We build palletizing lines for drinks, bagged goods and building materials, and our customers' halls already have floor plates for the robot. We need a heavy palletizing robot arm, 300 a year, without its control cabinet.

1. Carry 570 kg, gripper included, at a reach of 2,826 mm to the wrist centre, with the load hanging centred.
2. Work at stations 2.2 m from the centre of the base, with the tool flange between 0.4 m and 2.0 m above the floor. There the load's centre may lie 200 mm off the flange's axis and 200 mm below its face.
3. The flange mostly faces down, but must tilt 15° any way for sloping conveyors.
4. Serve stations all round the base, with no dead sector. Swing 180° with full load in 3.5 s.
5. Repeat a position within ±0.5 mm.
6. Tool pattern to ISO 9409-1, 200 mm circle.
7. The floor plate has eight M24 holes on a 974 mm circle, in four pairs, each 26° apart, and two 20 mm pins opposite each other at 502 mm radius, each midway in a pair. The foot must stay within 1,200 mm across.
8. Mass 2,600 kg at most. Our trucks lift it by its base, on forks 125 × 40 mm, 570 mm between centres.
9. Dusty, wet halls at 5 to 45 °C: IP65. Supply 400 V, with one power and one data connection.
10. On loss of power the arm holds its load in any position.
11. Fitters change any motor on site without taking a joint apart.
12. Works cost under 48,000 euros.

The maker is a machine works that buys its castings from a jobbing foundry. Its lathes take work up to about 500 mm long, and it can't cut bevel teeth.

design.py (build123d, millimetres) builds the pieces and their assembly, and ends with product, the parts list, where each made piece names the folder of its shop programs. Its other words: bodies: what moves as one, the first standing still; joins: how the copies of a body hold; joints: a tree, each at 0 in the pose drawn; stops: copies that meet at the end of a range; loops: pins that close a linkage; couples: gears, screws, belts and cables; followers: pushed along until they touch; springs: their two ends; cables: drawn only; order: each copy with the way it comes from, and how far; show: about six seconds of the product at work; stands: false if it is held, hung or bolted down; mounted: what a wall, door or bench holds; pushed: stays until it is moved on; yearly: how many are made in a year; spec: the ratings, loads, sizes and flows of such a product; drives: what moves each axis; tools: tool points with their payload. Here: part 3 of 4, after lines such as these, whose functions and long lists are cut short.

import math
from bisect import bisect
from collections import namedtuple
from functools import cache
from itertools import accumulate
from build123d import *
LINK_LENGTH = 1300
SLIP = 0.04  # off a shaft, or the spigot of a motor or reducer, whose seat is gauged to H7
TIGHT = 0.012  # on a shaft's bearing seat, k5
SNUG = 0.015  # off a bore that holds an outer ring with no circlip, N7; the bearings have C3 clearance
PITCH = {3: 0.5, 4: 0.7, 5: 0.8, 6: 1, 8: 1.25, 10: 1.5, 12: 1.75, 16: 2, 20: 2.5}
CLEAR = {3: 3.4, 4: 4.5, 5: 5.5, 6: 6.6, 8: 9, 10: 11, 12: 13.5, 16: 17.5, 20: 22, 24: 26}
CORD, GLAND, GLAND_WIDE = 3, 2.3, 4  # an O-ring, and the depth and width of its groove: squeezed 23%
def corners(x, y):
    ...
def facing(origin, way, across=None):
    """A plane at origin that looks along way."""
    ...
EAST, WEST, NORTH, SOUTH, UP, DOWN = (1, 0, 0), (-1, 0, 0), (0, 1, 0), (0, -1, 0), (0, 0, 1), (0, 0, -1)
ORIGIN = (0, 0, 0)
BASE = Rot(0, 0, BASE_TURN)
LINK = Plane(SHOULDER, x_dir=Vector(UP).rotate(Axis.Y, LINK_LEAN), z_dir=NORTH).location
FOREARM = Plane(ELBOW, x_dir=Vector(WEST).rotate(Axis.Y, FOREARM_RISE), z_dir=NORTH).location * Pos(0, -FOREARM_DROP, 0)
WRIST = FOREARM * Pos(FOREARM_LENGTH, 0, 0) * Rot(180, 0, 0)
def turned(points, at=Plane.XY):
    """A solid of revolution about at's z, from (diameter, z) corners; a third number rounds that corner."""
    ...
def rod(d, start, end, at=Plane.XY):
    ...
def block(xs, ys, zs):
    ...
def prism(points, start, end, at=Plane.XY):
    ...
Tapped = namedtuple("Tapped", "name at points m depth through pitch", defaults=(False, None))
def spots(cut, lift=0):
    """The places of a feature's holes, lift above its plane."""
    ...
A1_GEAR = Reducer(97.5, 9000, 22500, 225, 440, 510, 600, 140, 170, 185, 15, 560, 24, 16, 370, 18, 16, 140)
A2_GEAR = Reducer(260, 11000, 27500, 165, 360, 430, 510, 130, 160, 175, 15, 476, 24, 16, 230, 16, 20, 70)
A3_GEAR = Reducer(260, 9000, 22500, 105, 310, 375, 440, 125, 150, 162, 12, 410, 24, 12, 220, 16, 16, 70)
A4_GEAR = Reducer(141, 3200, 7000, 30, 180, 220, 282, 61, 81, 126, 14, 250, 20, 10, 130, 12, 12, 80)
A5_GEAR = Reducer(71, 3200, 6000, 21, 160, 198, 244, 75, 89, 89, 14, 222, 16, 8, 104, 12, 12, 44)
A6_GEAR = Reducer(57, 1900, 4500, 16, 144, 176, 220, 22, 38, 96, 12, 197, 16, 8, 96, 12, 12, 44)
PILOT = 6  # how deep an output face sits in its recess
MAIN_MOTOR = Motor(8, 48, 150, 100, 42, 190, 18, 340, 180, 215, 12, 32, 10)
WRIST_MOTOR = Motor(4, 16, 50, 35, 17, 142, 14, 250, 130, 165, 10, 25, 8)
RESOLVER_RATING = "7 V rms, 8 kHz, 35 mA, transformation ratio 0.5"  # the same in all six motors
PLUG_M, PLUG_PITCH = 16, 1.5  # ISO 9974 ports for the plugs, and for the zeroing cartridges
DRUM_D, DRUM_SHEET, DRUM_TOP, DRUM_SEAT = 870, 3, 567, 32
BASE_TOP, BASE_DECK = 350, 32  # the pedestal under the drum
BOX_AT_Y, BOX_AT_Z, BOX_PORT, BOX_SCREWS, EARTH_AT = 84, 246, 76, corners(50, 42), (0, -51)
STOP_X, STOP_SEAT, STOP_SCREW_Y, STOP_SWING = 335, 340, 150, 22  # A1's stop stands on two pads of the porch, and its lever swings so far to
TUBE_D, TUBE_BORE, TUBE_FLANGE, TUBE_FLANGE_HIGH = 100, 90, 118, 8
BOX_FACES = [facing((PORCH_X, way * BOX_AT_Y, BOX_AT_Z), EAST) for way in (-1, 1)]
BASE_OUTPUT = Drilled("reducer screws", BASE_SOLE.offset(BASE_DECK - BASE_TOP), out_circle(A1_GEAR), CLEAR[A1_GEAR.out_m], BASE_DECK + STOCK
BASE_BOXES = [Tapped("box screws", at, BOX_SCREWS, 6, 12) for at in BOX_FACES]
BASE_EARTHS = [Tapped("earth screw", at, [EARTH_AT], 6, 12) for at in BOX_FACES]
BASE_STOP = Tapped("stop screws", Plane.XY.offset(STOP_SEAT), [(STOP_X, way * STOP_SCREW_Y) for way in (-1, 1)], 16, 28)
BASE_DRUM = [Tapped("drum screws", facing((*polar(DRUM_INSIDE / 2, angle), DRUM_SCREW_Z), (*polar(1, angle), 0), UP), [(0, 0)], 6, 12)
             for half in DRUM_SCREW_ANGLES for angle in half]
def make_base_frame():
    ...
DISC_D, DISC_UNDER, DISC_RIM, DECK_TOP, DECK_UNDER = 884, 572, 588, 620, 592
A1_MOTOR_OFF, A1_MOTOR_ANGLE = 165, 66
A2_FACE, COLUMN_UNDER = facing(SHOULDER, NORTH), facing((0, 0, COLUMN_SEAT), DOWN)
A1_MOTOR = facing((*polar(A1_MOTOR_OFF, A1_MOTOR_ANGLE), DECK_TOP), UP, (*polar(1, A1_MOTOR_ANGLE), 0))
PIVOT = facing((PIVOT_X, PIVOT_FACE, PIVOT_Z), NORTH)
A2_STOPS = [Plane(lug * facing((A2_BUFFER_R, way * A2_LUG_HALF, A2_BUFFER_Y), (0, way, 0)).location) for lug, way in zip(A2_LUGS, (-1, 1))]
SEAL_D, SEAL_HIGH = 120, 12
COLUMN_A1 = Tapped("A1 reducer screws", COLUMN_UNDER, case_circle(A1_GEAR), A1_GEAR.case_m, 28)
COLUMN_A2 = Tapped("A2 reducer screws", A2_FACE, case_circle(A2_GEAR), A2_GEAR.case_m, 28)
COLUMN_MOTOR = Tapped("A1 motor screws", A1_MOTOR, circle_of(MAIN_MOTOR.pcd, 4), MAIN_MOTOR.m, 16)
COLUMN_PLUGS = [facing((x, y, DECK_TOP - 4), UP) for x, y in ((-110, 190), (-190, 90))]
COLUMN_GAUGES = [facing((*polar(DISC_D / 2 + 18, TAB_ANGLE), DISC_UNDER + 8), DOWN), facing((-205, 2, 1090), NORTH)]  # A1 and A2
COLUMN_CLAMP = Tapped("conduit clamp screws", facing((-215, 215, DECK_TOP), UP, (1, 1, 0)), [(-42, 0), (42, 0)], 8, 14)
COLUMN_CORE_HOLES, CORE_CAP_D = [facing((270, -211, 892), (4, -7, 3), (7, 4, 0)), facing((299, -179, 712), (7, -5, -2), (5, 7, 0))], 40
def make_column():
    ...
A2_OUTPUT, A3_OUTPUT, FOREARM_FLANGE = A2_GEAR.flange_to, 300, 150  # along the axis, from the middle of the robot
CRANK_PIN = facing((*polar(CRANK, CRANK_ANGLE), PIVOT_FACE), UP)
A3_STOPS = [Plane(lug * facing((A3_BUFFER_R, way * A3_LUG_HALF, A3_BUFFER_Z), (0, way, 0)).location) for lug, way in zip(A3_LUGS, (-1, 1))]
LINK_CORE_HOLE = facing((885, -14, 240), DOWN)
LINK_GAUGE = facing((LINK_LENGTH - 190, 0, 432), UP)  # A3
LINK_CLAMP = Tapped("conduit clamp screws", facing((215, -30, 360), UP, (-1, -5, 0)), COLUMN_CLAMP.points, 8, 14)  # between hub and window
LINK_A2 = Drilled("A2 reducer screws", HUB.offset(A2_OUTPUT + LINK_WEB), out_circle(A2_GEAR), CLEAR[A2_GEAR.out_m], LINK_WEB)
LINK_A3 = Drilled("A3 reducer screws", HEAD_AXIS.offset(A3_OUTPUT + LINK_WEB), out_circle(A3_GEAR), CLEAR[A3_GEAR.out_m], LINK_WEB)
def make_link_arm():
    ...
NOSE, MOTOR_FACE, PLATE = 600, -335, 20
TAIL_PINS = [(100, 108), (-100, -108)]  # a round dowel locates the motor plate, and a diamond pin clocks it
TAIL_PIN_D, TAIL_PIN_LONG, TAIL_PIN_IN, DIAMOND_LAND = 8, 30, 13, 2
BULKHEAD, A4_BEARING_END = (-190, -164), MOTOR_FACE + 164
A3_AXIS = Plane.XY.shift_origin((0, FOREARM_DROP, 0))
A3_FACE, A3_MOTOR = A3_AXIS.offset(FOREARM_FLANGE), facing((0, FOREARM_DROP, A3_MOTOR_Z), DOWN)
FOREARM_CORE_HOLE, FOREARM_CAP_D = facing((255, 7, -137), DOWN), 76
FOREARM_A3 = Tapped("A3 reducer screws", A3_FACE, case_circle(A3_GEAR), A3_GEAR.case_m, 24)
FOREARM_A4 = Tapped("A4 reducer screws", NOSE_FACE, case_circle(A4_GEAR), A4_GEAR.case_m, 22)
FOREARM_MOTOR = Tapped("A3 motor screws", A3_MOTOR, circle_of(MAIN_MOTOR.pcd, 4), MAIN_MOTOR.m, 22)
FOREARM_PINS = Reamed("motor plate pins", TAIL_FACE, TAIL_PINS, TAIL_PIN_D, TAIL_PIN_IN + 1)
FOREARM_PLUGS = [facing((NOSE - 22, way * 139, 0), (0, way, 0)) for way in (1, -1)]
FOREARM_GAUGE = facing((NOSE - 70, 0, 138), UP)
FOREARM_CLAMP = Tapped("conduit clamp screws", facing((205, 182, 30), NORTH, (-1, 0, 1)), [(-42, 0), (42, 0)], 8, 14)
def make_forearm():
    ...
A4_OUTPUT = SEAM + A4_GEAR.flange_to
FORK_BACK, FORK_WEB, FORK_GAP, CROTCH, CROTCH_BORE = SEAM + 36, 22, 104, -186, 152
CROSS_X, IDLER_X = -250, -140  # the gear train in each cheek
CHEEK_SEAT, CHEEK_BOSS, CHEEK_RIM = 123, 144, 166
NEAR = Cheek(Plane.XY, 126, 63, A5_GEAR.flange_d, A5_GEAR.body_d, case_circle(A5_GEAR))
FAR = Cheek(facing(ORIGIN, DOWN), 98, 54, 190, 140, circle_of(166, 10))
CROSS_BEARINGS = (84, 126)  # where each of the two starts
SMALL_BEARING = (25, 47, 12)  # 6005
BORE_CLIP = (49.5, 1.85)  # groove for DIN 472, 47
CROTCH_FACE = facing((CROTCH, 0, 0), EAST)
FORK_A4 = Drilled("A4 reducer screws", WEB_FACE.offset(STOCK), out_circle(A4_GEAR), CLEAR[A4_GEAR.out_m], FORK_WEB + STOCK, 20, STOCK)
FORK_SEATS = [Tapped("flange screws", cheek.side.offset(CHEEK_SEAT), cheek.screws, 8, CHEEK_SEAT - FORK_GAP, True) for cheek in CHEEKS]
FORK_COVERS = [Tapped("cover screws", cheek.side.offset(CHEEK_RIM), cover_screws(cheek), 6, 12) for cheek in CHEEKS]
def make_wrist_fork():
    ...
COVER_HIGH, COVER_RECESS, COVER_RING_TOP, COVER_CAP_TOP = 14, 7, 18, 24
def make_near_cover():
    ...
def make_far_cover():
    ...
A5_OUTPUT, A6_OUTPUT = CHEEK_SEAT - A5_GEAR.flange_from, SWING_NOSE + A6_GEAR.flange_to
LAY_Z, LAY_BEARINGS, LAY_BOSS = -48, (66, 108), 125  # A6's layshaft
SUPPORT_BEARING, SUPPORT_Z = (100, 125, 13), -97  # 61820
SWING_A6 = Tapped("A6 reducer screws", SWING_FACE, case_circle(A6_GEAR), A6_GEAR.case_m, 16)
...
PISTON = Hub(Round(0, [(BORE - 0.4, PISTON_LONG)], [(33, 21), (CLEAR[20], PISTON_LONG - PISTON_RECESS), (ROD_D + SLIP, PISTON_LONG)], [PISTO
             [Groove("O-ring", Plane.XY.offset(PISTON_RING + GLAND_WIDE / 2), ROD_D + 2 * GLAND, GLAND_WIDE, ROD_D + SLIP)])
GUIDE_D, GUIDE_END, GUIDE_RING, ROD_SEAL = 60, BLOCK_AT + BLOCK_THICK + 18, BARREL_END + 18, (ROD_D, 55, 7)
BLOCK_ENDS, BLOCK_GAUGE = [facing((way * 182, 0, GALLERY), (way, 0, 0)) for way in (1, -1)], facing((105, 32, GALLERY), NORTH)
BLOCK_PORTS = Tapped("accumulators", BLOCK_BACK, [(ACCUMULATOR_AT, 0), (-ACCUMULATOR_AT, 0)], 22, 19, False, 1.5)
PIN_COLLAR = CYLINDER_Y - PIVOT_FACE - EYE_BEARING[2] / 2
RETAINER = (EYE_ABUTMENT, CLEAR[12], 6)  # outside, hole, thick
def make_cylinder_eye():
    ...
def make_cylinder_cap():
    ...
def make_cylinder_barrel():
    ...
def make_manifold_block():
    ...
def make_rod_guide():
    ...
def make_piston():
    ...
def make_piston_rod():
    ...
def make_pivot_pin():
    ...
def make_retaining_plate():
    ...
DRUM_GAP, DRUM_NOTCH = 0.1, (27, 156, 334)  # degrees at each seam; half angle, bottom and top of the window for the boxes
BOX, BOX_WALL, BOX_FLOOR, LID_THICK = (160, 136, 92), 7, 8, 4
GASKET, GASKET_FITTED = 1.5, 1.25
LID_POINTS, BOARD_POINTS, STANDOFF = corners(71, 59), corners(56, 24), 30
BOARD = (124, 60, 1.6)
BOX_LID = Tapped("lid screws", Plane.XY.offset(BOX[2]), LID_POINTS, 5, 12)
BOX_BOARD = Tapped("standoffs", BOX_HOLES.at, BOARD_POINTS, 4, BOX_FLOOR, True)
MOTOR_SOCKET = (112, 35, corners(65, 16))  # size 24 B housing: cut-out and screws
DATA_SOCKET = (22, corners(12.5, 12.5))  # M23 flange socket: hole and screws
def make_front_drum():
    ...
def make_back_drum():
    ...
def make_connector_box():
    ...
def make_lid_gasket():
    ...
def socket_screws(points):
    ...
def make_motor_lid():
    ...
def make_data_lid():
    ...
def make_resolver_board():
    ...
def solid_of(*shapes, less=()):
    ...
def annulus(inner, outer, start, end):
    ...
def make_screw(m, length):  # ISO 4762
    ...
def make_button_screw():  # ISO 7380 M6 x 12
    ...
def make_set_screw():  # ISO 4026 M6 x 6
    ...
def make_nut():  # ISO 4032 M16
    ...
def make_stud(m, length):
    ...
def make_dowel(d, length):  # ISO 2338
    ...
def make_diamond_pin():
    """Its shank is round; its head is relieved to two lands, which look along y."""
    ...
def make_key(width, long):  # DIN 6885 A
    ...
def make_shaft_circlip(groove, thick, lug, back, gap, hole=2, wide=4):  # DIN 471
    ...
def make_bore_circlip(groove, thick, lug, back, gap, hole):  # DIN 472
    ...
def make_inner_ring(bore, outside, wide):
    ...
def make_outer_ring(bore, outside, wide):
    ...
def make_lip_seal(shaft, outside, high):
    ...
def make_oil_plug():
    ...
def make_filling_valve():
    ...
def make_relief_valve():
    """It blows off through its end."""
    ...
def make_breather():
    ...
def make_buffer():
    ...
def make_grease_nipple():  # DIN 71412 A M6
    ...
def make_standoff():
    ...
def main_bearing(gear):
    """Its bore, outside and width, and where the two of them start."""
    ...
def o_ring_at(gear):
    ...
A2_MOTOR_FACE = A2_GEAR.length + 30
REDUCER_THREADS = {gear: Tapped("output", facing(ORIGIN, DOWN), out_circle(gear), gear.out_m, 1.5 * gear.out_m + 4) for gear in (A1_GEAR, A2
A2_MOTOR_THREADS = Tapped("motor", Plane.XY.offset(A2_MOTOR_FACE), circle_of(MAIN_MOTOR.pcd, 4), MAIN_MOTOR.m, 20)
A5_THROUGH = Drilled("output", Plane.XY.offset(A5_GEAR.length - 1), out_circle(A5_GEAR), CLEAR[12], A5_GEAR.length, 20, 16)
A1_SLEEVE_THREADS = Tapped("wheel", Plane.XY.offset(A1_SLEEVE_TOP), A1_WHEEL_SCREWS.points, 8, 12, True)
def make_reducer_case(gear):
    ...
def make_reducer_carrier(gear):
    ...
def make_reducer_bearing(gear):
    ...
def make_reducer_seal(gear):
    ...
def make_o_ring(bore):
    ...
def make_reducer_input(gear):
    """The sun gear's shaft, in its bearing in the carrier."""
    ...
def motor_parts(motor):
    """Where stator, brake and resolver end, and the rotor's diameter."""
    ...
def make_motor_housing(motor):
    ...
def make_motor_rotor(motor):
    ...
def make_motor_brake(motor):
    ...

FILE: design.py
@cache
def make_motor_resolver(motor):
    _, brake, resolver, _ = motor_parts(motor)
    return solid_of(annulus(20.6, 0.45 * motor.size, brake + 2, resolver))


# ---------------------------------------------------------------- bevel gears: the apex is the origin
# hub: (diameter, where it ends); stop: from and to of a step in the bore; nose: the diameter of a bearing's seat before that step
Bevel = namedtuple("Bevel", "module teeth mate face bore hub stop nose", defaults=(None, None))
A5_BEVEL_PINION = Bevel(3, 30, 36, 18, A5_TUBE[0], ((61, CROSS_X - A4_OUTPUT - FORK_WEB), (55 + TIGHT, 88)), (51, 53), A6_SHAFT_BEARING[1] - SNUG)
A5_BEVEL_WHEEL = Bevel(3, 36, 30, 18, SHAFT, ((44, 76), (COLLAR, CROSS_BEARINGS[0])))
A6_BEVEL_PINION = Bevel(2.5, 24, 30, 14, SHAFT, ((46, CROTCH - 8 - CROSS_X), (40 + TIGHT, CROTCH + 4 - CROSS_X)), (64, 68))
A6_BEVEL_WHEEL = Bevel(2.5, 30, 24, 14, SHAFT, ((42, 76), (COLLAR, CROSS_BEARINGS[0])))
AXLE_BEVEL_PINION = Bevel(2.5, 24, 30, 14, SHAFT, ((38, AXLE_BEARING + LAY_Z - 1), (COLLAR, AXLE_BEARING + LAY_Z)))
LAY_BEVEL_WHEEL = Bevel(2.5, 30, 24, 14, SHAFT, ((42, 58), (COLLAR, LAY_BEARINGS[0])))


def make_bevel(gear):  # teeth drawn up to the pitch cone
    r, h = gear.module * gear.teeth / 2, gear.module * gear.mate / 2
    cone, deep = math.hypot(r, h), 2 * gear.module
    k, dr, dz = 1 - gear.face / cone, deep * h / cone, deep * r / cone
    hub, z = [], h + dz
    for d, end in gear.hub:
        hub, z = hub + [(d, z), (d, end)], end
    dish = max(2 * (k * r - dr), gear.bore + 2)
    with BuildPart() as wheel:
        add(turned([(gear.bore, k * h + dz), (dish, k * h + dz), (2 * k * r - 0.3, k * h), (2 * r - 0.3, h), (2 * (r - dr), h + dz), *hub, (gear.bore, z)]))
        gap = [(w * gear.module, u * gear.module) for w, u in ((-0.95, 0.4), (0.95, 0.4), (0.35, -1.25), (-0.35, -1.25))]
        groove = Solid.make_loft([Wire.make_polygon([((r + u * h / cone) * s, w * s, (h - u * r / cone) * s) for w, u in gap]) for s in (k - 0.05, 1.05)], ruled=True)
        add([groove.rotate(Axis.Z, 360 * i / gear.teeth) for i in range(gear.teeth)], mode=Mode.SUBTRACT)
        if gear.stop:
            add(annulus(gear.bore - 8, gear.bore + 1, *gear.stop))
        if gear.nose:
            add(annulus(gear.nose, gear.bore + 1, k * h + dz, gear.stop[0]))
        add(hub_keyway(gear.bore, KEY, gear.stop[1] + 1 if gear.nose else k * h, z), mode=Mode.SUBTRACT)
    return wheel.part


# ---------------------------------------------------------------- fittings of the counterbalance, the boxes and the conduit
BELLOWS_FROM, BELLOWS_TO = BLOCK_AT + BLOCK_THICK + 2, ROD_END - ROD_FLAT_LONG - 2
BELLOWS_FOLDS, BELLOWS_CREST, BELLOWS_VALLEY = 28, 74, 53
BELLOWS_ENDS, CLIP_WIDE = (GUIDE_D + 4, ROD_D + 4.5), 7
CONDUIT_D, CLAMP_HIGH, CLAMP_FOOT = 50, 42, 10
POWER_D, SIGNAL_D, PIGTAIL_D, BUNDLE_D, CABLES_APART = (14, 12), 8, 4, (28, 18), 24
GROMMET_TOP, EARTH_WASHER, LUG_THICK, LUG_LONG, LUG_BARREL = BOX_FLOOR + 3, 0.7, 1, 26.5, 5.6


def make_accumulator():
    """3.5 litres; its port looks along +z, and its gas valve the other way."""
    return solid_of(turned([(0, 16), (22, 16), (22, 0), (46, 0), (46, -24), (172, -44, 56), (172, -256, 56), (36, -276), (36, -300, 4), (0, -300)]), less=[rod(12, -30, 16)])


def make_gauge():
    return solid_of(turned([(0, -14), (PLUG_M, -14), (PLUG_M, 0), (24, 0), (24, 16), (68, 16, 3), (68, 46, 3), (0, 46)]))


def make_piston_seal():
    return solid_of(annulus(PISTON_SEAL[0], BORE + 1.4, 0, PISTON_SEAL[2]))


def make_wear_ring():
    return solid_of(annulus(WEAR_RING[0], BORE - SLIP, 0, WEAR_RING[2] - 0.2), less=[block((0, BORE), (-1, 1), (0, WEAR_RING[2]))])


def make_bellows():
    long = BELLOWS_TO - BELLOWS_FROM
    step = (long - 34) / BELLOWS_FOLDS
    folds = [point for k in range(BELLOWS_FOLDS) for point in ((BELLOWS_CREST, 18 + k * step), (BELLOWS_VALLEY, 18 + (k + 0.5) * step))]
    rear, front = BELLOWS_ENDS
    outside = [(rear, 0), (rear, 15), *folds, (BELLOWS_CREST, long - 16), (front, long - 14), (front, long)]
    beads = [annulus(d - 1, d + 4, z, z + 2) for d, z in ((rear, 0), (rear, CLIP_WIDE + 2.2), (front, long - 2), (front, long - CLIP_WIDE - 4.2))]  # each clip lies between two
    return solid_of(turned(outside + [(d - 6, z) for d, z in outside[::-1]]), *beads)


def make_ear_clip(over):
    d = over - 0.6
    return solid_of(annulus(d, d + 1.2, 0, CLIP_WIDE), block((d / 2 + 0.3, d / 2 + 4), (-3, 3), (0, CLIP_WIDE)))


def make_grommet(side, middle):
    """Split; it fills a box's port and the base's behind it, and grips three cables."""
    holes = [rod(d, -11, GROMMET_TOP + 1, Plane.XY.shift_origin((k * CABLES_APART, 0, 0))) for k, d in ((-1, side), (0, middle), (1, side))]
    return solid_of(turned([(0, -10), (BOX_PORT - 2, -10), (BOX_PORT + 1.6, -7), (BOX_PORT + 1.6, BOX_FLOOR), (84, BOX_FLOOR), (84, GROMMET_TOP), (0, GROMMET_TOP)]), less=holes)


def make_earth_washer():  # DIN 6798 A, drawn flat
    return solid_of(annulus(6.4, 11, 0, EARTH_WASHER))


def make_earth_lug():
    axis = facing((0, 0, LUG_BARREL / 2), EAST)
    return solid_of(rod(12, 0, LUG_THICK), block((0, 13), (-2.4, 2.4), (0, LUG_THICK)), rod(LUG_BARREL + 0.2, 12, 14, axis), rod(6.7, 13, LUG_LONG, axis),
                    less=[rod(6.4, 0, LUG_THICK), rod(4.6, 19, LUG_LONG, axis)])


def make_motor_socket():
    points = MOTOR_SOCKET[2]
    return solid_of(prism([(x, y, 5) for x, y in corners(70, 21.5)], 0, 5), prism([(x, y, 5) for x, y in corners(60, 21.5)], 5, 29), block((-52, 52), (-16, 16), (-22, 0)),
                    less=[block((-54, 54), (-17, 17), (12, 29)), *(rod(CLEAR[4], 0, 5, Plane.XY.shift_origin((x, y, 0))) for x, y in points)])


def make_data_socket():
    hole, points = DATA_SOCKET
    return solid_of(prism([(x, y, 3) for x, y in corners(17, 17)], 0, 3), rod(23, 3, 22), rod(hole - 1, -14, 0),
                    less=[rod(19, 10, 22), *(rod(CLEAR[4], 0, 3, Plane.XY.shift_origin((x, y, 0))) for x, y in points)])


def make_conduit_clamp():
    """A rib in its bore lies in the conduit's corrugation."""
    across = facing((0, 0, CLAMP_HIGH), NORTH)
    return solid_of(prism([(x, y, 6) for x, y in corners(54, 17)], 0, CLAMP_FOOT), rod(66, -15, 15, across), block((-22, 22), (-15, 15), (5, 24)),
                    less=[rod(CONDUIT_D, -20, 20, across), *(rod(CONDUIT_D + 3, 1.5 * way, 20 * way, across) for way in (1, -1)),
                          *(rod(CLEAR[8], 0, CLAMP_FOOT, Plane.XY.shift_origin((x, y, 0))) for x, y in COLUMN_CLAMP.points)])


# ================================================================ where everything stands
def on(frame, *planes):
    return [frame * plane.location for plane in planes]


def at_holes(frame, lift, *cuts):
    return [frame * place for cut in cuts for place in spots(cut, lift)]


def along(frame, *heights):
    return [frame * Pos(0, 0, z) for z in heights]


WORLD, FLIP = Location(), Rot(180, 0, 0)
GEARS = {"A1": A1_GEAR, "A2": A2_GEAR, "A3": A3_GEAR, "A4": A4_GEAR, "A5": A5_GEAR, "A6": A6_GEAR}
CASE = {"A1": Pos(0, 0, BASE_TOP), "A2": A2_FACE.offset(A2_OUTPUT).location * FLIP, "A3": FOREARM * A3_AXIS.offset(A3_OUTPUT).location * FLIP,
        "A4": WRIST * facing((A4_OUTPUT, 0, 0), WEST, SOUTH).location, "A5": WRIST * Pos(0, 0, A5_OUTPUT), "A6": WRIST * facing((A6_OUTPUT, 0, 0), WEST).location}
CARRIER = {**CASE, "A1": BASE * CASE["A1"], "A2": LINK * Pos(0, 0, A2_OUTPUT) * FLIP, "A3": LINK * Pos(LINK_LENGTH, 0, A3_OUTPUT) * FLIP}
INPUT = {**CASE, "A1": CASE["A1"] * Rot(0, 0, A1_MOTOR_ANGLE)}
A1_WHEEL_AT = INPUT["A1"] * Pos(0, 0, A1_SLEEVE_TOP)
STOP = BASE * facing((STOP_X, 0, STOP_SEAT - STOP_SOLE), EAST).location
LEVER = STOP * LEVER_LEANS[0]
A3_DRIVE = FOREARM * A3_MOTOR.location * FLIP
DRIVE = FOREARM * facing((MOTOR_FACE, 0, 0), EAST).location
DOWEL_AT, DIAMOND_AT = at_holes(FOREARM, -TAIL_PIN_IN, FOREARM_PINS)
DIAMOND_TURN = math.degrees(math.atan2(TAIL_PINS[0][1], TAIL_PINS[0][0]))  # its lands stand square to the line between the pins

MAIN_FLANGES = [A1_MOTOR.location, CASE["A2"] * Pos(0, 0, A2_MOTOR_FACE), FOREARM * A3_MOTOR.location]
MAIN_STATORS = [at * Rot(0, 0, turn) for at, turn in zip(MAIN_FLANGES, (180, 0, -90))]
MAIN_ROTORS = [MAIN_FLANGES[0] * Rot(0, 0, 180 / A1_PINION_TEETH.teeth), *MAIN_FLANGES[1:]]
WRIST_ROTORS = [DRIVE * FLIP * Pos(x, y, 0) for x, y in PLATE_MOTORS]
WRIST_STATORS = [at * Rot(0, 0, 90) for at in WRIST_ROTORS]
A1_PINION_PLACE = MAIN_ROTORS[0] * Pos(0, 0, -A1_PINION_AT) * FLIP
WRIST_PINIONS = [WRIST_ROTORS[0] * Pos(0, 0, -A4_WHEEL_TEETH.end), WRIST_ROTORS[1] * Pos(0, 0, -A5_PLANE) * FLIP]
SET_SCREWS = [A1_PINION_PLACE * set_screw_seat(MAIN_SHAFT, A1_PINION_SET), *(A3_DRIVE * set_screw_seat(MAIN_SHAFT, z) for z in A3_COUPLING_SETS),
              *(at * set_screw_seat(SHAFT, PINION_SET) for at in WRIST_PINIONS),
              DRIVE * set_screw_seat(A4_TUBE[0], A4_SET), DRIVE * set_screw_seat(A5_TUBE[0], A5_SET), DRIVE * set_screw_seat(SHAFT, A6_SET)]

SIDES = on(WRIST, NEAR.side, FAR.side)
APEX, LAY = DRIVE * Pos(0, 0, WRIST_AT + CROSS_X), WRIST * facing((0, 0, LAY_Z), EAST).location * Rot(0, 0, 180 / A6_SPUR_TEETH.teeth)
CROSSES, IDLERS, CHEEK_WHEELS = ([side * Pos(x, 0, GEAR_FACE) for side in SIDES] for x in (CROSS_X, IDLER_X, 0))
LAYSHAFT, AXLE = LAY * Pos(0, 0, LAY_BEARINGS[1] + SMALL_BEARING[2]), CHEEK_WHEELS[1]
GEAR_SHAFTS = [*CROSSES, LAYSHAFT]
A6_SPURS = [LAYSHAFT, CASE["A6"] * Pos(0, 0, A6_GEAR.length + 1)]
SMALL_BEARINGS = [at for shaft, inner in zip([*GEAR_SHAFTS, AXLE], [CROSS_BEARINGS[0]] * 3 + [AXLE_BEARING]) for at in along(shaft, inner - GEAR_FACE, -SMALL_BEARING[2])]
PIN_CIRCLIPS = [*(at * Pos(0, 0, GEAR_HUB + IDLER_BEARING[2]) for at in IDLERS), STOP * Pos(0, 0, STOP_PIN.grooves[0][1])]
FLANGE, LID = WRIST * facing(ORIGIN, EAST).location, WRIST * CROTCH_FACE.location

EYES = [Plane(pin, x_dir=other - pin, z_dir=NORTH).location for pin, other in ((REAR_PIN, FRONT_PIN), (FRONT_PIN, REAR_PIN))]
PINS = [PIVOT.location, LINK * CRANK_PIN.location]
RETAINERS = [at * Pos(0, 0, PIN_COLLAR + EYE_BEARING[2]) for at in PINS]
TIE_ROD_LONG, TIE_ROD_IN, STUD_LONG, STUD_IN_EYE = 440, 26, 50, 20
BOXES = on(BASE, *BOX_FACES)
LIDS = [at * Pos(0, 0, BOX[2] + GASKET_FITTED) for at in BOXES]
EARTH = BOXES[0] * Pos(*EARTH_AT, BOX_FLOOR)
BOARD_AT = BOXES[1] * Pos(0, 0, BOX_FLOOR + STANDOFF)
CLAMPS = [COLUMN_CLAMP.at.location, FOREARM * FOREARM_CLAMP.at.location, LINK * LINK_CLAMP.at.location]
CORE_CAPS = [*on(WORLD, *COLUMN_CORE_HOLES), *on(LINK, LINK_CORE_HOLE)]

BUFFERS, DRUM_SCREWS = [*on(WORLD, *A2_STOPS), *on(LINK, *A3_STOPS), *on(STOP, *A1_STOPS)], at_holes(BASE, DRUM_SHEET, *BASE_DRUM)
CARTRIDGES = [*on(WORLD, *COLUMN_GAUGES), *on(LINK, LINK_GAUGE), *on(FOREARM, FOREARM_GAUGE), *on(WRIST, *SWING_GAUGES)]
OIL_PLUGS = [*on(WORLD, *COLUMN_PLUGS), *on(FOREARM, *FOREARM_PLUGS), *on(WRIST, SWING_PLUG)]

# Ball and roller bearings: name, (bore, outside, width), places.
BEARINGS = {
    "A4 wheel bearing": ("deep groove ball bearing 61916", (80, 110, 16), along(DRIVE, A4_BEARING_END - MOTOR_FACE - 16)),
    "A5 wheel bearing": ("deep groove ball bearing 61821", PLATE_BEARING, along(DRIVE, A5_WHEEL.shape.start)),
    "A5 pinion bearing": ("deep groove ball bearing 61911", (55, 80, 13), along(APEX * FLIP, A5_BEVEL_PINION.hub[0][1])),
    "A6 pinion bearing": ("deep groove ball bearing 61908", (40, 62, 12), along(APEX, A6_BEVEL_PINION.hub[0][1])),
    "A6 shaft bearing": ("deep groove ball bearing 61805", A6_SHAFT_BEARING, along(APEX * FLIP, A5_BEVEL_PINION.stop[0] - A6_SHAFT_BEARING[2])),
    "Support bearing": ("deep groove ball bearing 61820-2RS", SUPPORT_BEARING, along(SIDES[1], TRUNNION.shape.start)),
    "Gear bearing": ("BEARING 6005", SMALL_BEARING, SMALL_BEARINGS),
    "Idler bearing": ("BEARING 6204", IDLER_BEARING, [at * Pos(0, 0, GEAR_HUB) for at in IDLERS]),
    "Eye bearing": ("sealed spherical roller bearing BS2-2210-2RS", EYE_BEARING, [at * Pos(0, 0, -EYE_BEARING[2] / 2) for at in EYES]),
}


def flange_of(gear):
    return gear.flange_to - gear.flange_from


# Socket cap screws: size, length, the body that they turn with, places. Class 12.9, studs and tie rods 10.9.
# Every screw, set screw and stud on a moving body goes in with thread locker.
Screws = namedtuple("Screws", "m length body places")
SCREWS = {
    "A1 output screw": Screws(A1_GEAR.out_m, 55, "base", at_holes(BASE, 0, BASE_OUTPUT)),
    "A1 case screw": Screws(A1_GEAR.case_m, 55, "column", at_holes(WORLD, flange_of(A1_GEAR), COLUMN_A1)),
    "A1 wheel screw": Screws(8, 30, "A1 input", at_holes(A1_WHEEL_AT, -A1_WHEEL_SCREWS.sink_depth, A1_WHEEL_SCREWS)),
    "A1 motor screw": Screws(MAIN_MOTOR.m, 30, "column", at_holes(WORLD, MAIN_MOTOR.flange, COLUMN_MOTOR)),
    "A2 case screw": Screws(A2_GEAR.case_m, 55, "column", at_holes(WORLD, flange_of(A2_GEAR), COLUMN_A2)),
    "A2 motor screw": Screws(MAIN_MOTOR.m, 35, "column", at_holes(CASE["A2"], MAIN_MOTOR.flange, A2_MOTOR_THREADS)),
    "A2 output screw": Screws(A2_GEAR.out_m, 60, "link arm", at_holes(LINK, 0, LINK_A2)),
    "A3 output screw": Screws(A3_GEAR.out_m, 55, "link arm", at_holes(LINK, 0, LINK_A3)),
    "A3 case screw": Screws(A3_GEAR.case_m, 45, "forearm", at_holes(FOREARM, flange_of(A3_GEAR), FOREARM_A3)),
    "A3 motor screw": Screws(MAIN_MOTOR.m, 35, "forearm", at_holes(FOREARM, MAIN_MOTOR.flange, FOREARM_MOTOR)),
    "Motor plate screw": Screws(8, 25, "forearm", at_holes(DRIVE, -PLATE_SCREWS.sink_depth, PLATE_SCREWS)),
    "Wrist motor screw": Screws(WRIST_MOTOR.m, 30, "forearm", at_holes(DRIVE, WRIST_MOTOR.flange, PLATE_TAPS)),
    "A4 case screw": Screws(A4_GEAR.case_m, 35, "forearm", at_holes(FOREARM, flange_of(A4_GEAR), FOREARM_A4)),
    "A4 output screw": Screws(A4_GEAR.out_m, 40, "fork", at_holes(WRIST, -FORK_A4.sink_depth, FORK_A4)),
    "Gear lid screw": Screws(6, 12, "fork", at_holes(LID, -LID_SCREWS.sink_depth, LID_SCREWS)),
    "A5 case screw": Screws(A5_GEAR.case_m, 30, "fork", at_holes(WRIST, flange_of(A5_GEAR), FORK_SEATS[0])),
    "Trunnion screw": Screws(8, 30, "fork", at_holes(SIDES[1], 0, TRUNNION_SCREWS)),
    "Near cover screw": Screws(6, 16, "fork", at_holes(WRIST, COVER_HIGH / 2, FORK_COVERS[0])),
    "Far cover screw": Screws(6, 16, "fork", at_holes(WRIST, COVER_HIGH / 2, FORK_COVERS[1])),
    "A5 output screw": Screws(A5_GEAR.out_m, 90, "swing", at_holes(CASE["A5"], -A5_THROUGH.sink_depth, A5_THROUGH)),
    "A6 case screw": Screws(A6_GEAR.case_m, 30, "swing", at_holes(WRIST, flange_of(A6_GEAR), SWING_A6)),
    "A6 output screw": Screws(A6_GEAR.out_m, 30, "flange", at_holes(FLANGE, -FLANGE_SCREWS.sink_depth, FLANGE_SCREWS)),
    "Eye screw": Screws(20, 35, "cylinder", along(CYLINDER, CAP_SCREW_SEAT)),
    "Piston screw": Screws(20, 40, "rod", [CYLINDER * Pos(0, 0, PISTON_AT + PISTON.shape.inner[0][1]) * FLIP]),
    "Rear pin screw": Screws(12, 25, "column", along(RETAINERS[0], RETAINER[2])),
    "Crank pin screw": Screws(12, 25, "link arm", along(RETAINERS[1], RETAINER[2])),
    "Column clamp screw": Screws(8, 20, "column", at_holes(WORLD, CLAMP_FOOT, COLUMN_CLAMP)),
    "Forearm clamp screw": Screws(8, 20, "forearm", at_holes(FOREARM, CLAMP_FOOT, FOREARM_CLAMP)),
    "Link clamp screw": Screws(8, 20, "link arm", at_holes(LINK, CLAMP_FOOT, LINK_CLAMP)),
    "Stop screw": Screws(BASE_STOP.m, 65, "base", at_holes(STOP, -BRACKET_SCREWS.sink_depth, BRACKET_SCREWS)),
    "Box screw": Screws(6, 16, "base", at_holes(BASE, BOX_FLOOR, *BASE_BOXES, BASE_EARTHS[1])),
    "Earth screw": Screws(6, 20, "base", along(EARTH, EARTH_WASHER + LUG_THICK)),
    "Box lid screw": Screws(5, 14, "base", [at for box in BOXES for at in at_holes(box, GASKET_FITTED + LID_THICK, BOX_LID)]),
    "Motor socket screw": Screws(4, 10, "base", at_holes(LIDS[0], 5, socket_screws(MOTOR_SOCKET[2]))),
    "Data socket screw": Screws(4, 8, "base", at_holes(LIDS[1], 3, socket_screws(DATA_SOCKET[1]))),
    "Board screw": Screws(4, 8, "base", at_holes(BOXES[1], STANDOFF + BOARD[2], BOX_BOARD)),
}


def placed(shape, places):
    return [at * shape for at in places]


def screws(name):
    return placed(make_screw(*SCREWS[name][:2]), SCREWS[name].places)


def rings(name, make_ring):
    return placed(make_ring(*BEARINGS[name][1]), BEARINGS[name][2])


def main_bearings(axis):
    return placed(make_reducer_bearing(GEARS[axis]), along(CASE[axis], *main_bearing(GEARS[axis])[3]))


def output_seal(axis):
    return CASE[axis] * Pos(0, 0, PILOT + 5) * make_reducer_seal(GEARS[axis])


def case_seal(axis):
    return CASE[axis] * Pos(0, 0, o_ring_at(GEARS[axis])) * make_o_ring(GEARS[axis].body_d - SLIP - 2 * GLAND)


if __name__ == "__main__":
    assembly = Compound(children=[
        BASE * make_base_frame(),  # Base frame-1
        BASE * Rot(0, 0, 90 + DRUM_GAP) * make_front_drum(),  # Front drum-1
        BASE * Rot(0, 0, DRUM_GAP - 90) * make_back_drum(),  # Back drum-1
        *placed(make_button_screw(), DRUM_SCREWS),  # Drum screw
        CARRIER["A1"] * make_guide_tube(),  # Guide tube-1
        STOP * make_stop_bracket(),  # Stop bracket-1
        LEVER * make_stop_lever(),  # Stop lever-1
        STOP * make_stop_pin(),  # Stop pin-1
        *placed(make_connector_box(), BOXES),  # Connector box
        BOXES[0] * make_grommet(POWER_D[0], BUNDLE_D[0]),  # Motor grommet-1
        BOXES[1] * make_grommet(SIGNAL_D, BUNDLE_D[1]),  # Data grommet-1
        EARTH * make_earth_washer(),  # Earth washer-1
        EARTH * Pos(0, 0, EARTH_WASHER) * make_earth_lug(),  # Earth lug-1
        *placed(make_lid_gasket(), [at * Pos(0, 0, BOX[2]) for at in BOXES]),  # Lid gasket
        LIDS[0] * make_motor_lid(),  # Motor lid-1
        LIDS[1] * make_data_lid(),  # Data lid-1
        LIDS[0] * Pos(0, 0, LID_THICK) * make_motor_socket(),  # Motor socket-1
        LIDS[1] * Pos(0, 0, LID_THICK) * make_data_socket(),  # Data socket-1
        *placed(make_standoff(), at_holes(BOXES[1], 0, BOX_BOARD)),  # Standoff
        BOARD_AT * make_resolver_board(),  # Resolver board-1

        WORLD * make_column(),  # Rotating column-1
        Pos(0, 0, DECK_UNDER + 1 + SEAL_HIGH) * FLIP * make_lip_seal(TUBE_D, SEAL_D, SEAL_HIGH),  # Tube seal-1
        A1_WHEEL_AT * make_a1_wheel(),  # A1 wheel-1
        A1_PINION_PLACE * make_a1_pinion(),  # A1 pinion-1
        LINK * make_link_arm(),  # Link arm-1
        *placed(make_core_cap(), CORE_CAPS),  # Core cap
        *placed(make_o_ring(CORE_CAP_D - 5), [at * Pos(0, 0, CAP_RING) for at in CORE_CAPS]),  # Core cap seal
        FOREARM * make_forearm(),  # Forearm-1
        FOREARM * FOREARM_CORE_HOLE.location * make_forearm_cap(),  # Forearm cap-1
        FOREARM * FOREARM_CORE_HOLE.offset(CAP_RING).location * make_o_ring(FOREARM_CAP_D - 5),  # Forearm cap seal-1
        A3_DRIVE * make_a3_coupling(),  # A3 coupling-1
        A3_DRIVE * make_a3_input_shaft(),  # A3 input shaft-1
        *placed(make_key(MAIN_KEY, MAIN_KEY_LONG), [A3_DRIVE * at for at in keys_of(A3_SHAFT)]),  # A3 key
        DRIVE * make_motor_plate(),  # Motor plate-1
        DOWEL_AT * make_dowel(TAIL_PIN_D, TAIL_PIN_LONG),  # Dowel-1
        DIAMOND_AT * Rot(0, 0, DIAMOND_TURN) * make_diamond_pin(),  # Diamond pin-1
        *placed(make_wrist_pinion(), WRIST_PINIONS),  # Wrist pinion
        DRIVE * make_a4_wheel(),  # A4 wheel-1
        DRIVE * make_a5_wheel(),  # A5 wheel-1
        DRIVE * make_a6_coupling(),  # A6 coupling-1
        DRIVE * make_a4_drive_tube(),  # A4 drive tube-1
        DRIVE * make_a5_drive_tube(),  # A5 drive tube-1
        DRIVE * make_a6_drive_shaft(),  # A6 drive shaft-1
        *placed(make_key(KEY, KEY_LONG), [DRIVE * at for shaft in (A4_SHAFT, A5_SHAFT, A6_SHAFT) for at in keys_of(shaft)]),  # Drive key
        *placed(make_set_screw(), SET_SCREWS),  # Set screw

        WRIST * make_wrist_fork(),  # Wrist fork-1
        SIDES[0] * Pos(0, 0, CHEEK_RIM) * make_near_cover(),  # Near cover-1
        SIDES[1] * Pos(0, 0, CHEEK_RIM) * make_far_cover(),  # Far cover-1
        LID * make_gear_lid(),  # Gear lid-1
        SIDES[1] * make_trunnion(),  # Trunnion-1
        WRIST * make_swing_housing(),  # Swing housing-1
        FLANGE * make_tool_flange(),  # Tool flange-1
        *placed(make_gear_shaft(), GEAR_SHAFTS),  # Gear shaft
        AXLE * make_a6_axle(),  # A6 axle-1
        *placed(make_cheek_pinion(), CROSSES),  # Cheek pinion
        *placed(make_cheek_idler(), [at * Rot(0, 0, 180 / IDLER_TEETH.teeth) for at in IDLERS]),  # Cheek idler
        *placed(make_idler_pin(), IDLERS),  # Idler pin
        *placed(make_cheek_wheel(), CHEEK_WHEELS),  # Cheek wheel
        *placed(make_a6_spur_gear(), A6_SPURS),  # A6 spur gear
        APEX * FLIP * make_bevel(A5_BEVEL_PINION),  # A5 bevel pinion-1
        SIDES[0] * Pos(CROSS_X, 0, 0) * make_bevel(A5_BEVEL_WHEEL),  # A5 bevel wheel-1
        APEX * make_bevel(A6_BEVEL_PINION),  # A6 bevel pinion-1
        SIDES[1] * Pos(CROSS_X, 0, 0) * make_bevel(A6_BEVEL_WHEEL),  # A6 bevel wheel-1
        SIDES[1] * Pos(0, 0, -LAY_Z) * make_bevel(AXLE_BEVEL_PINION),  # Axle bevel pinion-1
        LAY * make_bevel(LAY_BEVEL_WHEEL),  # Layshaft bevel wheel-1
        *placed(make_key(KEY, KEY_SHORT), [shaft * at for shaft in GEAR_SHAFTS for at in keys_of(CROSS_SHAFT)] + [AXLE * at for at in keys_of(A6_AXLE)]),  # Gear key
        *placed(make_shaft_circlip(SHAFT_CLIP[0], 1.2, 4.4, 3, 4.2), [at * Pos(0, 0, GEAR_END) for at in (*GEAR_SHAFTS, AXLE, CHEEK_WHEELS[0], A6_SPURS[1])]),  # Shaft circlip
        *placed(make_bore_circlip(BORE_CLIP[0], 1.75, 6.4, 4.4, 7.3, 2.5), [*GEAR_SHAFTS, AXLE]),  # Bore circlip
        *placed(make_shaft_circlip(PIN_CLIP[0], 1.2, 4, 2.6, 3.6), PIN_CIRCLIPS),  # Pin circlip

        *placed(make_pivot_pin(), PINS),  # Pivot pin
        *placed(make_retaining_plate(), RETAINERS),  # Retaining plate
        *placed(make_cylinder_eye(), EYES),  # Cylinder eye
        *placed(make_bore_circlip(EYE_CLIP[0], 3, 8.6, 7.6, 13, 3.5), [at * Pos(0, 0, EYE_BEARING[2] / 2) for at in EYES]),  # Eye circlip
        *placed(make_grease_nipple(), [at * EYE_NIPPLE.location for at in EYES]),  # Grease nipple
        CYLINDER * make_cylinder_cap(),  # Cylinder cap-1
        CYLINDER * CAP_VENT.location * make_breather(),  # Breather-1
        CYLINDER * make_cylinder_barrel(),  # Cylinder barrel-1
        CYLINDER * make_manifold_block(),  # Manifold block-1
        CYLINDER * Pos(0, 0, BARREL_END + 0.8) * make_o_ring(87),  # Barrel seal-1
        CYLINDER * make_rod_guide(),  # Rod guide-1
        CYLINDER * Pos(0, 0, GUIDE_RING) * make_o_ring(GUIDE_D - 5),  # Guide seal-1
        CYLINDER * Pos(0, 0, BARREL_END + ROD_SEAL[2] + 0.5) * FLIP * make_lip_seal(*ROD_SEAL),  # Rod seal-1
        CYLINDER * Pos(0, 0, PISTON_AT) * make_piston(),  # Piston-1
        CYLINDER * Pos(0, 0, PISTON_AT + PISTON_SEAL[1]) * make_piston_seal(),  # Piston seal-1
        CYLINDER * Pos(0, 0, PISTON_AT + WEAR_RING[1] + 0.1) * make_wear_ring(),  # Wear ring-1
        CYLINDER * Pos(0, 0, PISTON_AT + PISTON_RING) * make_o_ring(ROD_D - 1),  # Rod end seal-1
        CYLINDER * Pos(0, 0, ROD_END - ROD_LONG) * make_piston_rod(),  # Piston rod-1
        CYLINDER * Pos(0, 0, ROD_END + STUD_IN_EYE) * make_stud(20, STUD_LONG),  # Eye stud-1
        *placed(make_stud(16, TIE_ROD_LONG), [CYLINDER * Pos(x, y, BLOCK_AT + TIE_ROD_IN) for x, y in TIE_RODS]),  # Tie rod
        *placed(make_nut(), [CYLINDER * Pos(x, y, EYE_FOOT) * FLIP for x, y in TIE_RODS]),  # Tie rod nut
        *placed(make_accumulator(), [at * FLIP for at in at_holes(CYLINDER, 0, BLOCK_PORTS)]),  # Accumulator
        CYLINDER * BLOCK_GAUGE.location * make_gauge(),  # Pressure gauge-1
        CYLINDER * BLOCK_ENDS[0].location * make_filling_valve(),  # Filling valve-1
        CYLINDER * BLOCK_ENDS[1].location * make_relief_valve(),  # Relief valve-1
        CYLINDER * Pos(0, 0, BELLOWS_FROM) * make_bellows(),  # Bellows-1
        CYLINDER * Pos(0, 0, BELLOWS_FROM + 2.1) * make_ear_clip(BELLOWS_ENDS[0]),  # Rear bellows clip-1
        CYLINDER * Pos(0, 0, BELLOWS_TO - 2.1 - CLIP_WIDE) * make_ear_clip(BELLOWS_ENDS[1]),  # Front bellows clip-1

        *placed(make_buffer(), BUFFERS),  # Buffer
        *placed(make_zeroing_cartridge(), CARTRIDGES),  # Zeroing cartridge
        *placed(make_oil_plug(), OIL_PLUGS),  # Oil plug
        *placed(make_conduit_clamp(), CLAMPS),  # Conduit clamp

        *placed(make_motor_housing(MAIN_MOTOR), MAIN_STATORS),  # Main motor stator
        *placed(make_motor_rotor(MAIN_MOTOR), MAIN_ROTORS),  # Main motor rotor
        *placed(make_motor_brake(MAIN_MOTOR), MAIN_STATORS),  # Main motor brake
        *placed(make_motor_resolver(MAIN_MOTOR), MAIN_STATORS),  # Main motor resolver
        *placed(make_motor_housing(WRIST_MOTOR), WRIST_STATORS),  # Wrist motor stator
        *placed(make_motor_rotor(WRIST_MOTOR), WRIST_ROTORS),  # Wrist motor rotor
        *placed(make_motor_brake(WRIST_MOTOR), WRIST_STATORS),  # Wrist motor brake
        *placed(make_motor_resolver(WRIST_MOTOR), WRIST_STATORS),  # Wrist motor resolver
        CASE["A1"] * make_reducer_case(A1_GEAR),  # A1 reducer case-1
        CARRIER["A1"] * make_reducer_carrier(A1_GEAR),  # A1 reducer carrier-1
        INPUT["A1"] * make_reducer_input(A1_GEAR),  # A1 reducer input-1
        *main_bearings("A1"),  # A1 main bearing
        output_seal("A1"),  # A1 output seal-1
        case_seal("A1"),  # A1 case seal-1
        CASE["A2"] * make_reducer_case(A2_GEAR),  # A2 reducer case-1
        CARRIER["A2"] * make_reducer_carrier(A2_GEAR),  # A2 reducer carrier-1
        INPUT["A2"] * make_reducer_input(A2_GEAR),  # A2 reducer input-1
        *main_bearings("A2"),  # A2 main bearing
        output_seal("A2"),  # A2 output seal-1
        case_seal("A2"),  # A2 case seal-1
        CASE["A3"] * make_reducer_case(A3_GEAR),  # A3 reducer case-1
        CARRIER["A3"] * make_reducer_carrier(A3_GEAR),  # A3 reducer carrier-1
        INPUT["A3"] * make_reducer_input(A3_GEAR),  # A3 reducer input-1
        *main_bearings("A3"),  # A3 main bearing
        output_seal("A3"),  # A3 output seal-1
        case_seal("A3"),  # A3 case seal-1
        CASE["A4"] * make_reducer_case(A4_GEAR),  # A4 reducer case-1
        CARRIER["A4"] * make_reducer_carrier(A4_GEAR),  # A4 reducer carrier-1
        INPUT["A4"] * make_reducer_input(A4_GEAR),  # A4 reducer input-1
        *main_bearings("A4"),  # A4 main bearing
        output_seal("A4"),  # A4 output seal-1
        case_seal("A4"),  # A4 case seal-1
        CASE["A5"] * make_reducer_case(A5_GEAR),  # A5 reducer case-1
        CARRIER["A5"] * make_reducer_carrier(A5_GEAR),  # A5 reducer carrier-1
        INPUT["A5"] * make_reducer_input(A5_GEAR),  # A5 reducer input-1
        *main_bearings("A5"),  # A5 main bearing
        output_seal("A5"),  # A5 output seal-1
        case_seal("A5"),  # A5 case seal-1
        CASE["A6"] * make_reducer_case(A6_GEAR),  # A6 reducer case-1
        CARRIER["A6"] * make_reducer_carrier(A6_GEAR),  # A6 reducer carrier-1
        INPUT["A6"] * make_reducer_input(A6_GEAR),  # A6 reducer input-1
        *main_bearings("A6"),  # A6 main bearing
        output_seal("A6"),  # A6 output seal-1
        case_seal("A6"),  # A6 case seal-1

        *rings("A4 wheel bearing", make_inner_ring),  # A4 wheel bearing inner ring
        *rings("A4 wheel bearing", make_outer_ring),  # A4 wheel bearing outer ring
        *rings("A5 wheel bearing", make_inner_ring),  # A5 wheel bearing inner ring
        *rings("A5 wheel bearing", make_outer_ring),  # A5 wheel bearing outer ring
        *rings("A5 pinion bearing", make_inner_ring),  # A5 pinion bearing inner ring
        *rings("A5 pinion bearing", make_outer_ring),  # A5 pinion bearing outer ring
        *rings("A6 pinion bearing", make_inner_ring),  # A6 pinion bearing inner ring
        *rings("A6 pinion bearing", make_outer_ring),  # A6 pinion bearing outer ring
        *rings("A6 shaft bearing", make_inner_ring),  # A6 shaft bearing inner ring
        *rings("A6 shaft bearing", make_outer_ring),  # A6 shaft bearing outer ring
        *rings("Support bearing", make_inner_ring),  # Support bearing inner ring
        *rings("Support bearing", make_outer_ring),  # Support bearing outer ring
        *rings("Gear bearing", make_inner_ring),  # Gear bearing inner ring
        *rings("Gear bearing", make_outer_ring),  # Gear bearing outer ring
        *rings("Idler bearing", make_inner_ring),  # Idler bearing inner ring
        *rings("Idler bearing", make_outer_ring),  # Idler bearing outer ring
        *rings("Eye bearing", make_inner_ring),  # Eye bearing inner ring

        *rings("Eye bearing", make_outer_ring),  # Eye bearing outer ring

        *screws("A1 output screw"),  # A1 output screw
        *screws("A1 case screw"),  # A1 case screw
        *screws("A1 wheel screw"),  # A1 wheel screw
        *screws("A1 motor screw"),  # A1 motor screw
        *screws("A2 case screw"),  # A2 case screw
        *screws("A2 motor screw"),  # A2 motor screw
        *screws("A2 output screw"),  # A2 output screw
        *screws("A3 output screw"),  # A3 output screw
        *screws("A3 case screw"),  # A3 case screw
        *screws("A3 motor screw"),  # A3 motor screw
        *screws("Motor plate screw"),  # Motor plate screw
        *screws("Wrist motor screw"),  # Wrist motor screw
        *screws("A4 case screw"),  # A4 case screw
        *screws("A4 output screw"),  # A4 output screw
        *screws("Gear lid screw"),  # Gear lid screw
        *screws("A5 case screw"),  # A5 case screw
        *screws("Trunnion screw"),  # Trunnion screw
        *screws("Near cover screw"),  # Near cover screw
        *screws("Far cover screw"),  # Far cover screw
        *screws("A5 output screw"),  # A5 output screw
        *screws("A6 case screw"),  # A6 case screw
        *screws("A6 output screw"),  # A6 output screw
        *screws("Eye screw"),  # Eye screw
        *screws("Piston screw"),  # Piston screw
        *screws("Rear pin screw"),  # Rear pin screw
        *screws("Crank pin screw"),  # Crank pin screw
        *screws("Column clamp screw"),  # Column clamp screw
        *screws("Forearm clamp screw"),  # Forearm clamp screw
        *screws("Link clamp screw"),  # Link clamp screw
        *screws("Stop screw"),  # Stop screw
        *screws("Box screw"),  # Box screw
        *screws("Earth screw"),  # Earth screw
        *screws("Box lid screw"),  # Box lid screw
        *screws("Motor socket screw"),  # Motor socket screw
        *screws("Data socket screw"),  # Data socket screw
        *screws("Board screw"),  # Board screw
    ])


# ================================================================ the product
ORANGE, BLACK, STEEL = "#f26a12 paint", "#1b1b1d paint", "steel"
IRON, ALLOY, GEAR_STEEL, C45, MILD = "ductile iron", "aluminium A356", "case-hardening steel 16MnCr5", "steel C45", "mild steel S235"


def named(name, *numbers):
    return [f"{name}-{n}" for n in numbers or (1,)]


def ones(*names):
    return [f"{name}-1" for name in names]


def screws_of(name):
    return named(name, *range(1, len(SCREWS[name].places) + 1))


def xyz(vector):
    return [round(v, 4) for v in Vector(vector)]


def place_in(frame, *place):
    return xyz((frame * Pos(*place or ORIGIN)).position)


def heading(frame, direction=UP):
    return xyz((frame * Pos(direction)).position - frame.position)


def thread(male, d, pitch, start, end, frame=WORLD):
    return {"male": male, "d": d, "pitch": pitch, "from": place_in(frame, 0, 0, start), "to": place_in(frame, 0, 0, end)}


def threads_of(*cuts):
    return [thread(False, cut.m, cut.pitch or PITCH[cut.m], 0, -cut.depth, at) for cut in cuts for at in spots(cut)]


def made(material, finish, *names, **more):
    return {name: {"folder": name.lower().replace(" ", "_"), "material": material, "finish": finish, **more} for name in names}


def casting(name, cuts):
    return made(IRON, ORANGE, name, threads=threads_of(*(cut for cut in cuts if cut.name == "zeroing cartridge" and isinstance(cut, Tapped))))


def bought(what, finish, material, grams, **more):
    return {"bought": what, "finish": finish, "material": material, "grams": round(grams, 1), **more}


def bearing_grams(bore, outside, wide):
    return 0.0044 * (outside ** 2 - bore ** 2) * wide


def reducer_pieces(axis):
    gear, grams = GEARS[axis], GEARS[axis].kg * 1000
    what = f"two-stage cycloidal reducer {gear.ratio}:1, {gear.rated} N m, {gear.peak} N m peak, case {gear.flange_d}"
    ring_grams, shaft_grams = bearing_grams(*main_bearing(gear)[:3]), 0.003 * gear.core_d ** 2 * (gear.length - 30)
    taps = lambda *cuts: {"threads": threads_of(*cuts)}
    return {f"{axis} reducer case": bought(what, ORANGE, STEEL, 0.42 * grams, **(taps(A2_MOTOR_THREADS) if gear is A2_GEAR else {})),
            f"{axis} reducer carrier": bought(what, BLACK if axis == "A6" else STEEL, STEEL, 0.58 * grams - 2 * ring_grams - shaft_grams,
                                              **(taps(REDUCER_THREADS[gear]) if gear in REDUCER_THREADS else {})),
            f"{axis} reducer input": bought(what, STEEL, STEEL, shaft_grams, **(taps(A1_SLEEVE_THREADS) if gear is A1_GEAR else {})),
            f"{axis} main bearing": bought(what, STEEL, STEEL, ring_grams),
            f"{axis} output seal": bought(what, "black rubber", "rubber FKM", 0.4 * gear.out_d),
            f"{axis} case seal": bought(what, "black rubber", "rubber NBR", 0.03 * gear.body_d)}


def motor_pieces(name, motor):
    what = f"AC servomotor 400 V {motor.kw} kW at 3000 rpm, {motor.rated} N m at standstill, flange {motor.size}, with 24 V brake {motor.brake} N m and resolver"
    what += f" ({RESOLVER_RATING})"
    return {f"{name} {part}": bought(what, finish, STEEL, share * motor.kg * 1000)
            for part, finish, share in (("stator", BLACK, 0.6), ("rotor", STEEL, 0.25), ("brake", STEEL, 0.13), ("resolver", "copper", 0.02))}


def bearing_pieces(name):
    what, (bore, outside, wide), _ = BEARINGS[name]
    grams = bearing_grams(bore, outside, wide)
    return {f"{name} {part}": {"bought": what} if what.startswith("BEARING") else bought(f"{what}, {bore} x {outside} x {wide}", STEEL, STEEL, share * grams)
            for part, share in (("inner ring", 0.35), ("outer ring", 0.65))}


def bevel_pieces(name, pinion, wheel, gear):
    what = f"straight bevel reducer set {name}, module {gear.module}, {gear.teeth}:{gear.mate}, hardened and lapped"
    return {pinion: bought(what, STEEL, STEEL, 0.1 * (gear.module * gear.teeth) ** 2 * 0.7), wheel: bought(what, STEEL, STEEL, 0.1 * (gear.module * gear.mate) ** 2 * 0.9)}


def reducer(axis):
    return [*case_side(axis), f"{axis} reducer carrier-1", f"{axis} reducer input-1"]


def case_side(axis):
    return [*ones(f"{axis} reducer case", f"{axis} output seal", f"{axis} case seal"), *named(f"{axis} main bearing", 1, 2)]


def stator_of(name, *numbers):
    return [copy for part in ("stator", "brake", "resolver") for copy in named(f"{name} motor {part}", *numbers)]


def inner_rings(name, *numbers):
    return named(f"{name} bearing inner ring", *numbers)


def outer_rings(name, *numbers):
    return named(f"{name} bearing outer ring", *numbers)


def bearing(name, number=1):
    return inner_rings(name, number) + outer_rings(name, number)


def shaft_set(k):
    """What each of the four gear shafts carries besides its gears."""
    return [*inner_rings("Gear", 2 * k - 1, 2 * k), *named("Gear key", 2 * k - 1, 2 * k), *named("Shaft circlip", k)]


BODIES = {
    "base": ones("Base frame", "A1 reducer carrier"),
    "column": [*ones("Rotating column", "Tube seal", "Pivot pin", "Retaining plate", "Conduit clamp"), *case_side("A1"), *case_side("A2"), *stator_of("Main", 1, 2),
               *inner_rings("Eye", 1),
               *named("Buffer", 1, 2), *named("Core cap", 1, 2), *named("Core cap seal", 1, 2), *named("Zeroing cartridge", 1, 2), *named("Oil plug", 1, 2)],
    "link arm": [*ones("Link arm", "A2 reducer carrier", "A3 reducer carrier"), "Core cap-3", "Core cap seal-3", "Pivot pin-2", "Retaining plate-2", *inner_rings("Eye", 2),
                 *named("Buffer", 3, 4), "Zeroing cartridge-3", "Conduit clamp-3"],
    "forearm": [*ones("Forearm", "Forearm cap", "Forearm cap seal", "Motor plate"), *case_side("A3"), *case_side("A4"), *stator_of("Main", 3), *stator_of("Wrist", 1, 2, 3),
                *outer_rings("A4 wheel"), *outer_rings("A5 wheel"), *ones("Dowel", "Diamond pin"),
                "Conduit clamp-2", "Zeroing cartridge-4", *named("Oil plug", 3, 4)],
    "fork": [*ones("Wrist fork", "Near cover", "Far cover", "Gear lid", "Trunnion", "A4 reducer carrier"), *case_side("A5"), *outer_rings("A5 pinion"), *outer_rings("A6 pinion"),
             *inner_rings("Support"),
             *outer_rings("Gear", 1, 2, 3, 4, 7, 8), *inner_rings("Idler", 1, 2), *named("Idler pin", 1, 2), *named("Pin circlip", 1, 2), *named("Bore circlip", 1, 2, 4)],
    "swing": [*ones("Swing housing", "A5 reducer carrier"), *case_side("A6"), *outer_rings("Support"), *outer_rings("Gear", 5, 6), "Bore circlip-3",
              *named("Zeroing cartridge", 5, 6), "Oil plug-5"],
    "flange": ones("Tool flange", "A6 reducer carrier"),
    "cylinder": [*ones("Cylinder eye", "Eye circlip", "Grease nipple", "Cylinder cap", "Breather", "Cylinder barrel", "Manifold block", "Barrel seal", "Rod guide", "Guide seal",
                       "Rod seal", "Pressure gauge", "Filling valve", "Bellows", "Rear bellows clip"), *outer_rings("Eye", 1),
                 *named("Tie rod", 1, 2, 3, 4), *named("Tie rod nut", 1, 2, 3, 4), *named("Accumulator", 1, 2), "Relief valve-1"],
    "rod": [*ones("Piston rod", "Piston", "Piston seal", "Wear ring", "Rod end seal", "Eye stud", "Front bellows clip"), "Cylinder eye-2", "Eye circlip-2", "Grease nipple-2",
            *outer_rings("Eye", 2)],
    "A1 stop": ones("Stop lever"),
    "A1 input": ones("A1 reducer input", "A1 wheel"),
    "A1 rotor": ones("Main motor rotor", "A1 pinion", "Set screw"),
    "A2 rotor": ["Main motor rotor-2", "A2 reducer input-1"],
    "A3 rotor": ["Main motor rotor-3", *ones("A3 coupling", "A3 input shaft", "A3 reducer input"), *named("A3 key", 1, 2), *named("Set screw", 2, 3)],
    "A4 rotor": ["Wrist motor rotor-1", "Wrist pinion-1", "Set screw-4"],
    "A4 drive": [*ones("A4 drive tube", "A4 wheel", "A4 reducer input"), *inner_rings("A4 wheel"), *named("Drive key", 1, 2), "Set screw-6"],
    "A5 rotor": ["Wrist motor rotor-2", "Wrist pinion-2", "Set screw-5"],
    "A5 drive": [*ones("A5 drive tube", "A5 wheel", "A5 bevel pinion"), *inner_rings("A5 wheel"), *inner_rings("A5 pinion"), *outer_rings("A6 shaft"),
                 *named("Drive key", 3, 4), "Set screw-7"],
    "A5 cross shaft": [*ones("Gear shaft", "A5 bevel wheel", "Cheek pinion"), *shaft_set(1)],
    "A5 idler": ["Cheek idler-1", *outer_rings("Idler", 1)],
    "A5 input": [*ones("A5 reducer input", "Cheek wheel"), "Shaft circlip-5"],
    "A6 rotor": ["Wrist motor rotor-3", *ones("A6 coupling", "A6 drive shaft", "A6 bevel pinion"), *inner_rings("A6 pinion"), *inner_rings("A6 shaft"),
                 *named("Drive key", 5, 6), "Set screw-8"],
    "A6 cross shaft": ["Gear shaft-2", "A6 bevel wheel-1", "Cheek pinion-2", *shaft_set(2)],
    "A6 idler": ["Cheek idler-2", *outer_rings("Idler", 2)],
    "A6 axle": [*ones("A6 axle", "Axle bevel pinion"), "Cheek wheel-2", *shaft_set(4)],
    "A6 layshaft": ["Gear shaft-3", *ones("Layshaft bevel wheel", "A6 spur gear"), *shaft_set(3)],
    "A6 input": ["A6 reducer input-1", "A6 spur gear-2", "Shaft circlip-6"],
}


def pressed(seat, *copies):
    return [[copy, seat, "press"] for copy in copies]


def hinge(name, parent, child, frame, travel=None, direction=UP):
    return {"name": name, "type": "hinge", "on": parent, "moves": child, "at": place_in(frame), "axis": heading(frame, direction), **({"range": list(travel)} if travel else {})}


def spins(name, parent, frame):
    return hinge(name, parent, name, frame)


def reduces(follower, axis, sign):
    return {"follows": follower, "drive": axis, "ratio": sign * GEARS[axis].ratio, "between": ones(f"{axis} reducer input", f"{axis} reducer carrier"), "unit": True}


def meshes(follower, driver, between, teeth, driving):
    return {"follows": follower, "drive": driver, "ratio": -driving.teeth / teeth.teeth, "between": between}


def turns_corner(follower, driver, between, gear):
    return {"follows": follower, "drive": driver, "ratio": -gear.mate / gear.teeth, "between": between, "unit": True}


EFFICIENCY = 0.85
CHEEK_RATIO, TAIL_RATIO = CHEEK_WHEEL_TEETH.teeth / CHEEK_PINION_TEETH.teeth, A4_WHEEL_TEETH.teeth / WRIST_PINION_TEETH.teeth
RATIOS = {"A1": A1_GEAR.ratio * A1_WHEEL_TEETH.teeth / A1_PINION_TEETH.teeth, "A2": A2_GEAR.ratio, "A3": A3_GEAR.ratio, "A4": A4_GEAR.ratio * TAIL_RATIO,
          "A5": A5_GEAR.ratio * CHEEK_RATIO * TAIL_RATIO * A5_BEVEL_PINION.mate / A5_BEVEL_PINION.teeth,
          "A6": A6_GEAR.ratio * CHEEK_RATIO * (A6_BEVEL_PINION.mate / A6_BEVEL_PINION.teeth) ** 2}
MOTOR_RPM = 3000


def drive(axis, name, number, motor, **more):
    """Its torque is what the motor gives through the gearing, or what the reducer bears, whichever is less."""
    torque, gear = RATIOS[axis] * EFFICIENCY, GEARS[axis]
    return {"joint": axis, "by": [f"{name} motor stator-{number}", f"{name} motor rotor-{number}"], "rated": min(int(motor.rated * torque), gear.rated),
            "peak": min(int(motor.peak * torque), gear.peak),
            "speed": int(6 * MOTOR_RPM / RATIOS[axis]), "brake": True, **more}


def put(copies, frame, direction, travel):
    return {"put": [copies] if isinstance(copies, str) else copies, "from": heading(frame, direction), "travel": travel}


def led_in(copy, frame, *moves):
    return {"put": [copy], "path": [heading(frame, move) for move in moves]}


def sprung_on(copy):
    return {"put": [copy], "in_place": "opened"}


def begin_with(*copies):
    return {"put": list(copies)}


def group(name, *steps):
    return {"group": name, "steps": list(steps)}


def screw_in(name, *numbers):
    batch = SCREWS[name]
    return put(named(name, *numbers) if numbers else screws_of(name), batch.places[(numbers or (1,))[0] - 1], UP, batch.length + 2)


def each(name, places, travel, *numbers):
    return [put(f"{name}-{n}", places[n - 1], UP, travel) for n in numbers]


def motor_of(name, number):
    return [*stator_of(name, number), f"{name} motor rotor-{number}"]
